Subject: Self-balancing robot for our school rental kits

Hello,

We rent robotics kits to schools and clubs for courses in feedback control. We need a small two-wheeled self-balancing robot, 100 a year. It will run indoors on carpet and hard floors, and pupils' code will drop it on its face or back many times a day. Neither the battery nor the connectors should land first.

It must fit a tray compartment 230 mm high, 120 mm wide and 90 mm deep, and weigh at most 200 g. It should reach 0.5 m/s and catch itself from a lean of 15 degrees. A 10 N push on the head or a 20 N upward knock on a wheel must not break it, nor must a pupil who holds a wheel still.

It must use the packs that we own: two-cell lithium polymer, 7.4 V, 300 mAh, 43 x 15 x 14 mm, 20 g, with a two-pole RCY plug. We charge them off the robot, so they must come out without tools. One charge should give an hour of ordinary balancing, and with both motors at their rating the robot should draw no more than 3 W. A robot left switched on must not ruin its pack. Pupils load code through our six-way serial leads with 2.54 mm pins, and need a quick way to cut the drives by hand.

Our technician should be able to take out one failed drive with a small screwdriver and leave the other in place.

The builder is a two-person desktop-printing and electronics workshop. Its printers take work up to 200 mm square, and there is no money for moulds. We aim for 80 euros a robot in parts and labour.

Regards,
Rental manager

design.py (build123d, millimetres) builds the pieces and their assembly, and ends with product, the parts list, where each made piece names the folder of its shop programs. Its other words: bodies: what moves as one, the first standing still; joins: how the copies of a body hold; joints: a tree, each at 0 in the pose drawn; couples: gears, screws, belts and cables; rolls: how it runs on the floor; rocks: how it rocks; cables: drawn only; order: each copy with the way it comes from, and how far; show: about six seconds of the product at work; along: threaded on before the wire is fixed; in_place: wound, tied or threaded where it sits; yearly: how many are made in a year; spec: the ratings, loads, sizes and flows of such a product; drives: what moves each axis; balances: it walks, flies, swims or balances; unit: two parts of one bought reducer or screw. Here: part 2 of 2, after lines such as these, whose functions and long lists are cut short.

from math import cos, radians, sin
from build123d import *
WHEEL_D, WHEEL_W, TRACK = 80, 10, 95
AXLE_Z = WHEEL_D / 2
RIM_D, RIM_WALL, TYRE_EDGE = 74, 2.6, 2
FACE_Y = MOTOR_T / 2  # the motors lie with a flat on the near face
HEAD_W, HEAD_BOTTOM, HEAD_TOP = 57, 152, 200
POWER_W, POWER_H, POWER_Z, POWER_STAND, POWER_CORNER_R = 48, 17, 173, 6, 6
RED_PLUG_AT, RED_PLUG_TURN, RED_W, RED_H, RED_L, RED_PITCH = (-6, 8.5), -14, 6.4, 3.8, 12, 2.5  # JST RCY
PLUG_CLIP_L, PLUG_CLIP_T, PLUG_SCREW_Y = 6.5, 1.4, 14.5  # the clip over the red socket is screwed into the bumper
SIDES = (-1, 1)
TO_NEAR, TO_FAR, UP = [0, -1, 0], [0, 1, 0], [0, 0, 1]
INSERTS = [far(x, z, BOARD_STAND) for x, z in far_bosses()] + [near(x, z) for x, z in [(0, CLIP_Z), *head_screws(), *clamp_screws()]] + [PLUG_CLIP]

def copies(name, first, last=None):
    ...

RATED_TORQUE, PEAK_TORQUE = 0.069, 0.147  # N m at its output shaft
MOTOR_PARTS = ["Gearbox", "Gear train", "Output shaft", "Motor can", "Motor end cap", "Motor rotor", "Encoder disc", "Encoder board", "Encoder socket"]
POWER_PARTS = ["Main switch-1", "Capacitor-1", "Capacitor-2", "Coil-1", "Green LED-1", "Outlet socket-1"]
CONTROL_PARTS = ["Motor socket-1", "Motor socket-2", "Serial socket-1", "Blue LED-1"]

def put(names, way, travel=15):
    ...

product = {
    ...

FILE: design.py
    "order": [
        {"put": ["Frame-1"]},
        put(copies("Insert", 1, 6), TO_FAR),
        put(copies("Insert", 7, len(INSERTS) - 1), TO_NEAR),
        put([f"Insert-{len(INSERTS)}"], UP),
        # each motor gets its clamp, its wheel and its lead on the bench; the lead is laid into the notch as the clamp goes on the frame
        *[step for k, s in zip((1, 2), SIDES) for step in (
            {"group": f"drive {k}", "steps": [
                {"put": [f"{name}-{k}" for name in MOTOR_PARTS] + copies("Field magnet", 2 * k - 1, 2 * k)},
                put([f"Motor clamp-{k}"], [s, 0, 0], 35),
                put(copies("Face screw", 2 * k - 1, 2 * k), [s, 0, 0]),
                # pressed on against a steel fork that enters the clamp's open side and backs the gearbox's middle plate, sparing the face screws
                put([f"Wheel-{k}", f"Tyre-{k}"], [s, 0, 0]),
                put([f"Motor plug-{k}"], [-s, 0, 0])]},
            put([f"@drive {k}"], TO_NEAR, 20))],
        put(copies("Clamp screw", 1, 4), TO_NEAR),
        {"group": "controller", "steps": [{"put": ["Controller board-1"]}, put(CONTROL_PARTS, TO_FAR)]},
        put(["@controller"], TO_FAR),
        put(copies("Board screw", 1, 6), TO_FAR),
        put(copies("Motor plug", 3, 4), TO_FAR),
        put(["Battery ledge-1"], TO_NEAR),
        {"group": "power", "steps": [{"put": ["Power board-1"]}, put(POWER_PARTS, TO_NEAR), {"put": ["Lead relief-1"], "in_place": "poured"}]},
        put(["@power"], TO_NEAR),
        put(copies("Head screw", 1, 2), TO_NEAR),
        put(["Outlet plug-1"], TO_NEAR),
        put(["Wire clip-1"], TO_NEAR),
        put(["Clip screw-1"], TO_NEAR),
        put(["Battery socket-1"], UP),
        put(["Plug clip-1"], UP),
        put(["Clip screw-2"], UP),
        put(["Hook pad-1"], TO_NEAR),
        {"group": "pack", "steps": [{"put": ["Battery-1"]}, put(["Loop pad-1"], TO_FAR)]},
        put(["@pack"], TO_NEAR, 25),
        put(["Balance plug-1"], TO_NEAR),
        put(["Battery plug-1"], [-cos(radians(RED_PLUG_TURN)), -sin(radians(RED_PLUG_TURN)), 0]),
    ],
    "show": [
        {"light": True, "seconds": 0.5},
        {"move": {"rock": 10}, "seconds": 0.7},
        {"move": {"roll": 200, "rock": -10}, "seconds": 2},
        {"move": {"roll": 0, "rock": 10}, "seconds": 2},
        {"move": {"rock": 0}, "seconds": 0.8},
    ],
    # watts: with both motors at their rating; run_hours: in ordinary balancing, which takes 1.5 W
    # loads: a stalled wheel, a knock on a wheel and a push on the head
    "spec": {"grams": 182, "volts": 7.4, "watts": 3, "run_hours": 1, "size": [TRACK + WHEEL_W, WHEEL_D, HEAD_TOP + RED_H + PLUG_CLIP_T],
             "loads": [{"joint": "left wheel", "newton_metres": PEAK_TORQUE},
                       {"on": "Wheel-1", "newtons": 20, "way": UP, "at": [-TRACK / 2, 0, AXLE_Z - RIM_D / 2]},
                       {"on": "Frame-1", "newtons": 10, "way": TO_FAR, "at": [0, FACE_Y, POWER_Z]}]},
}
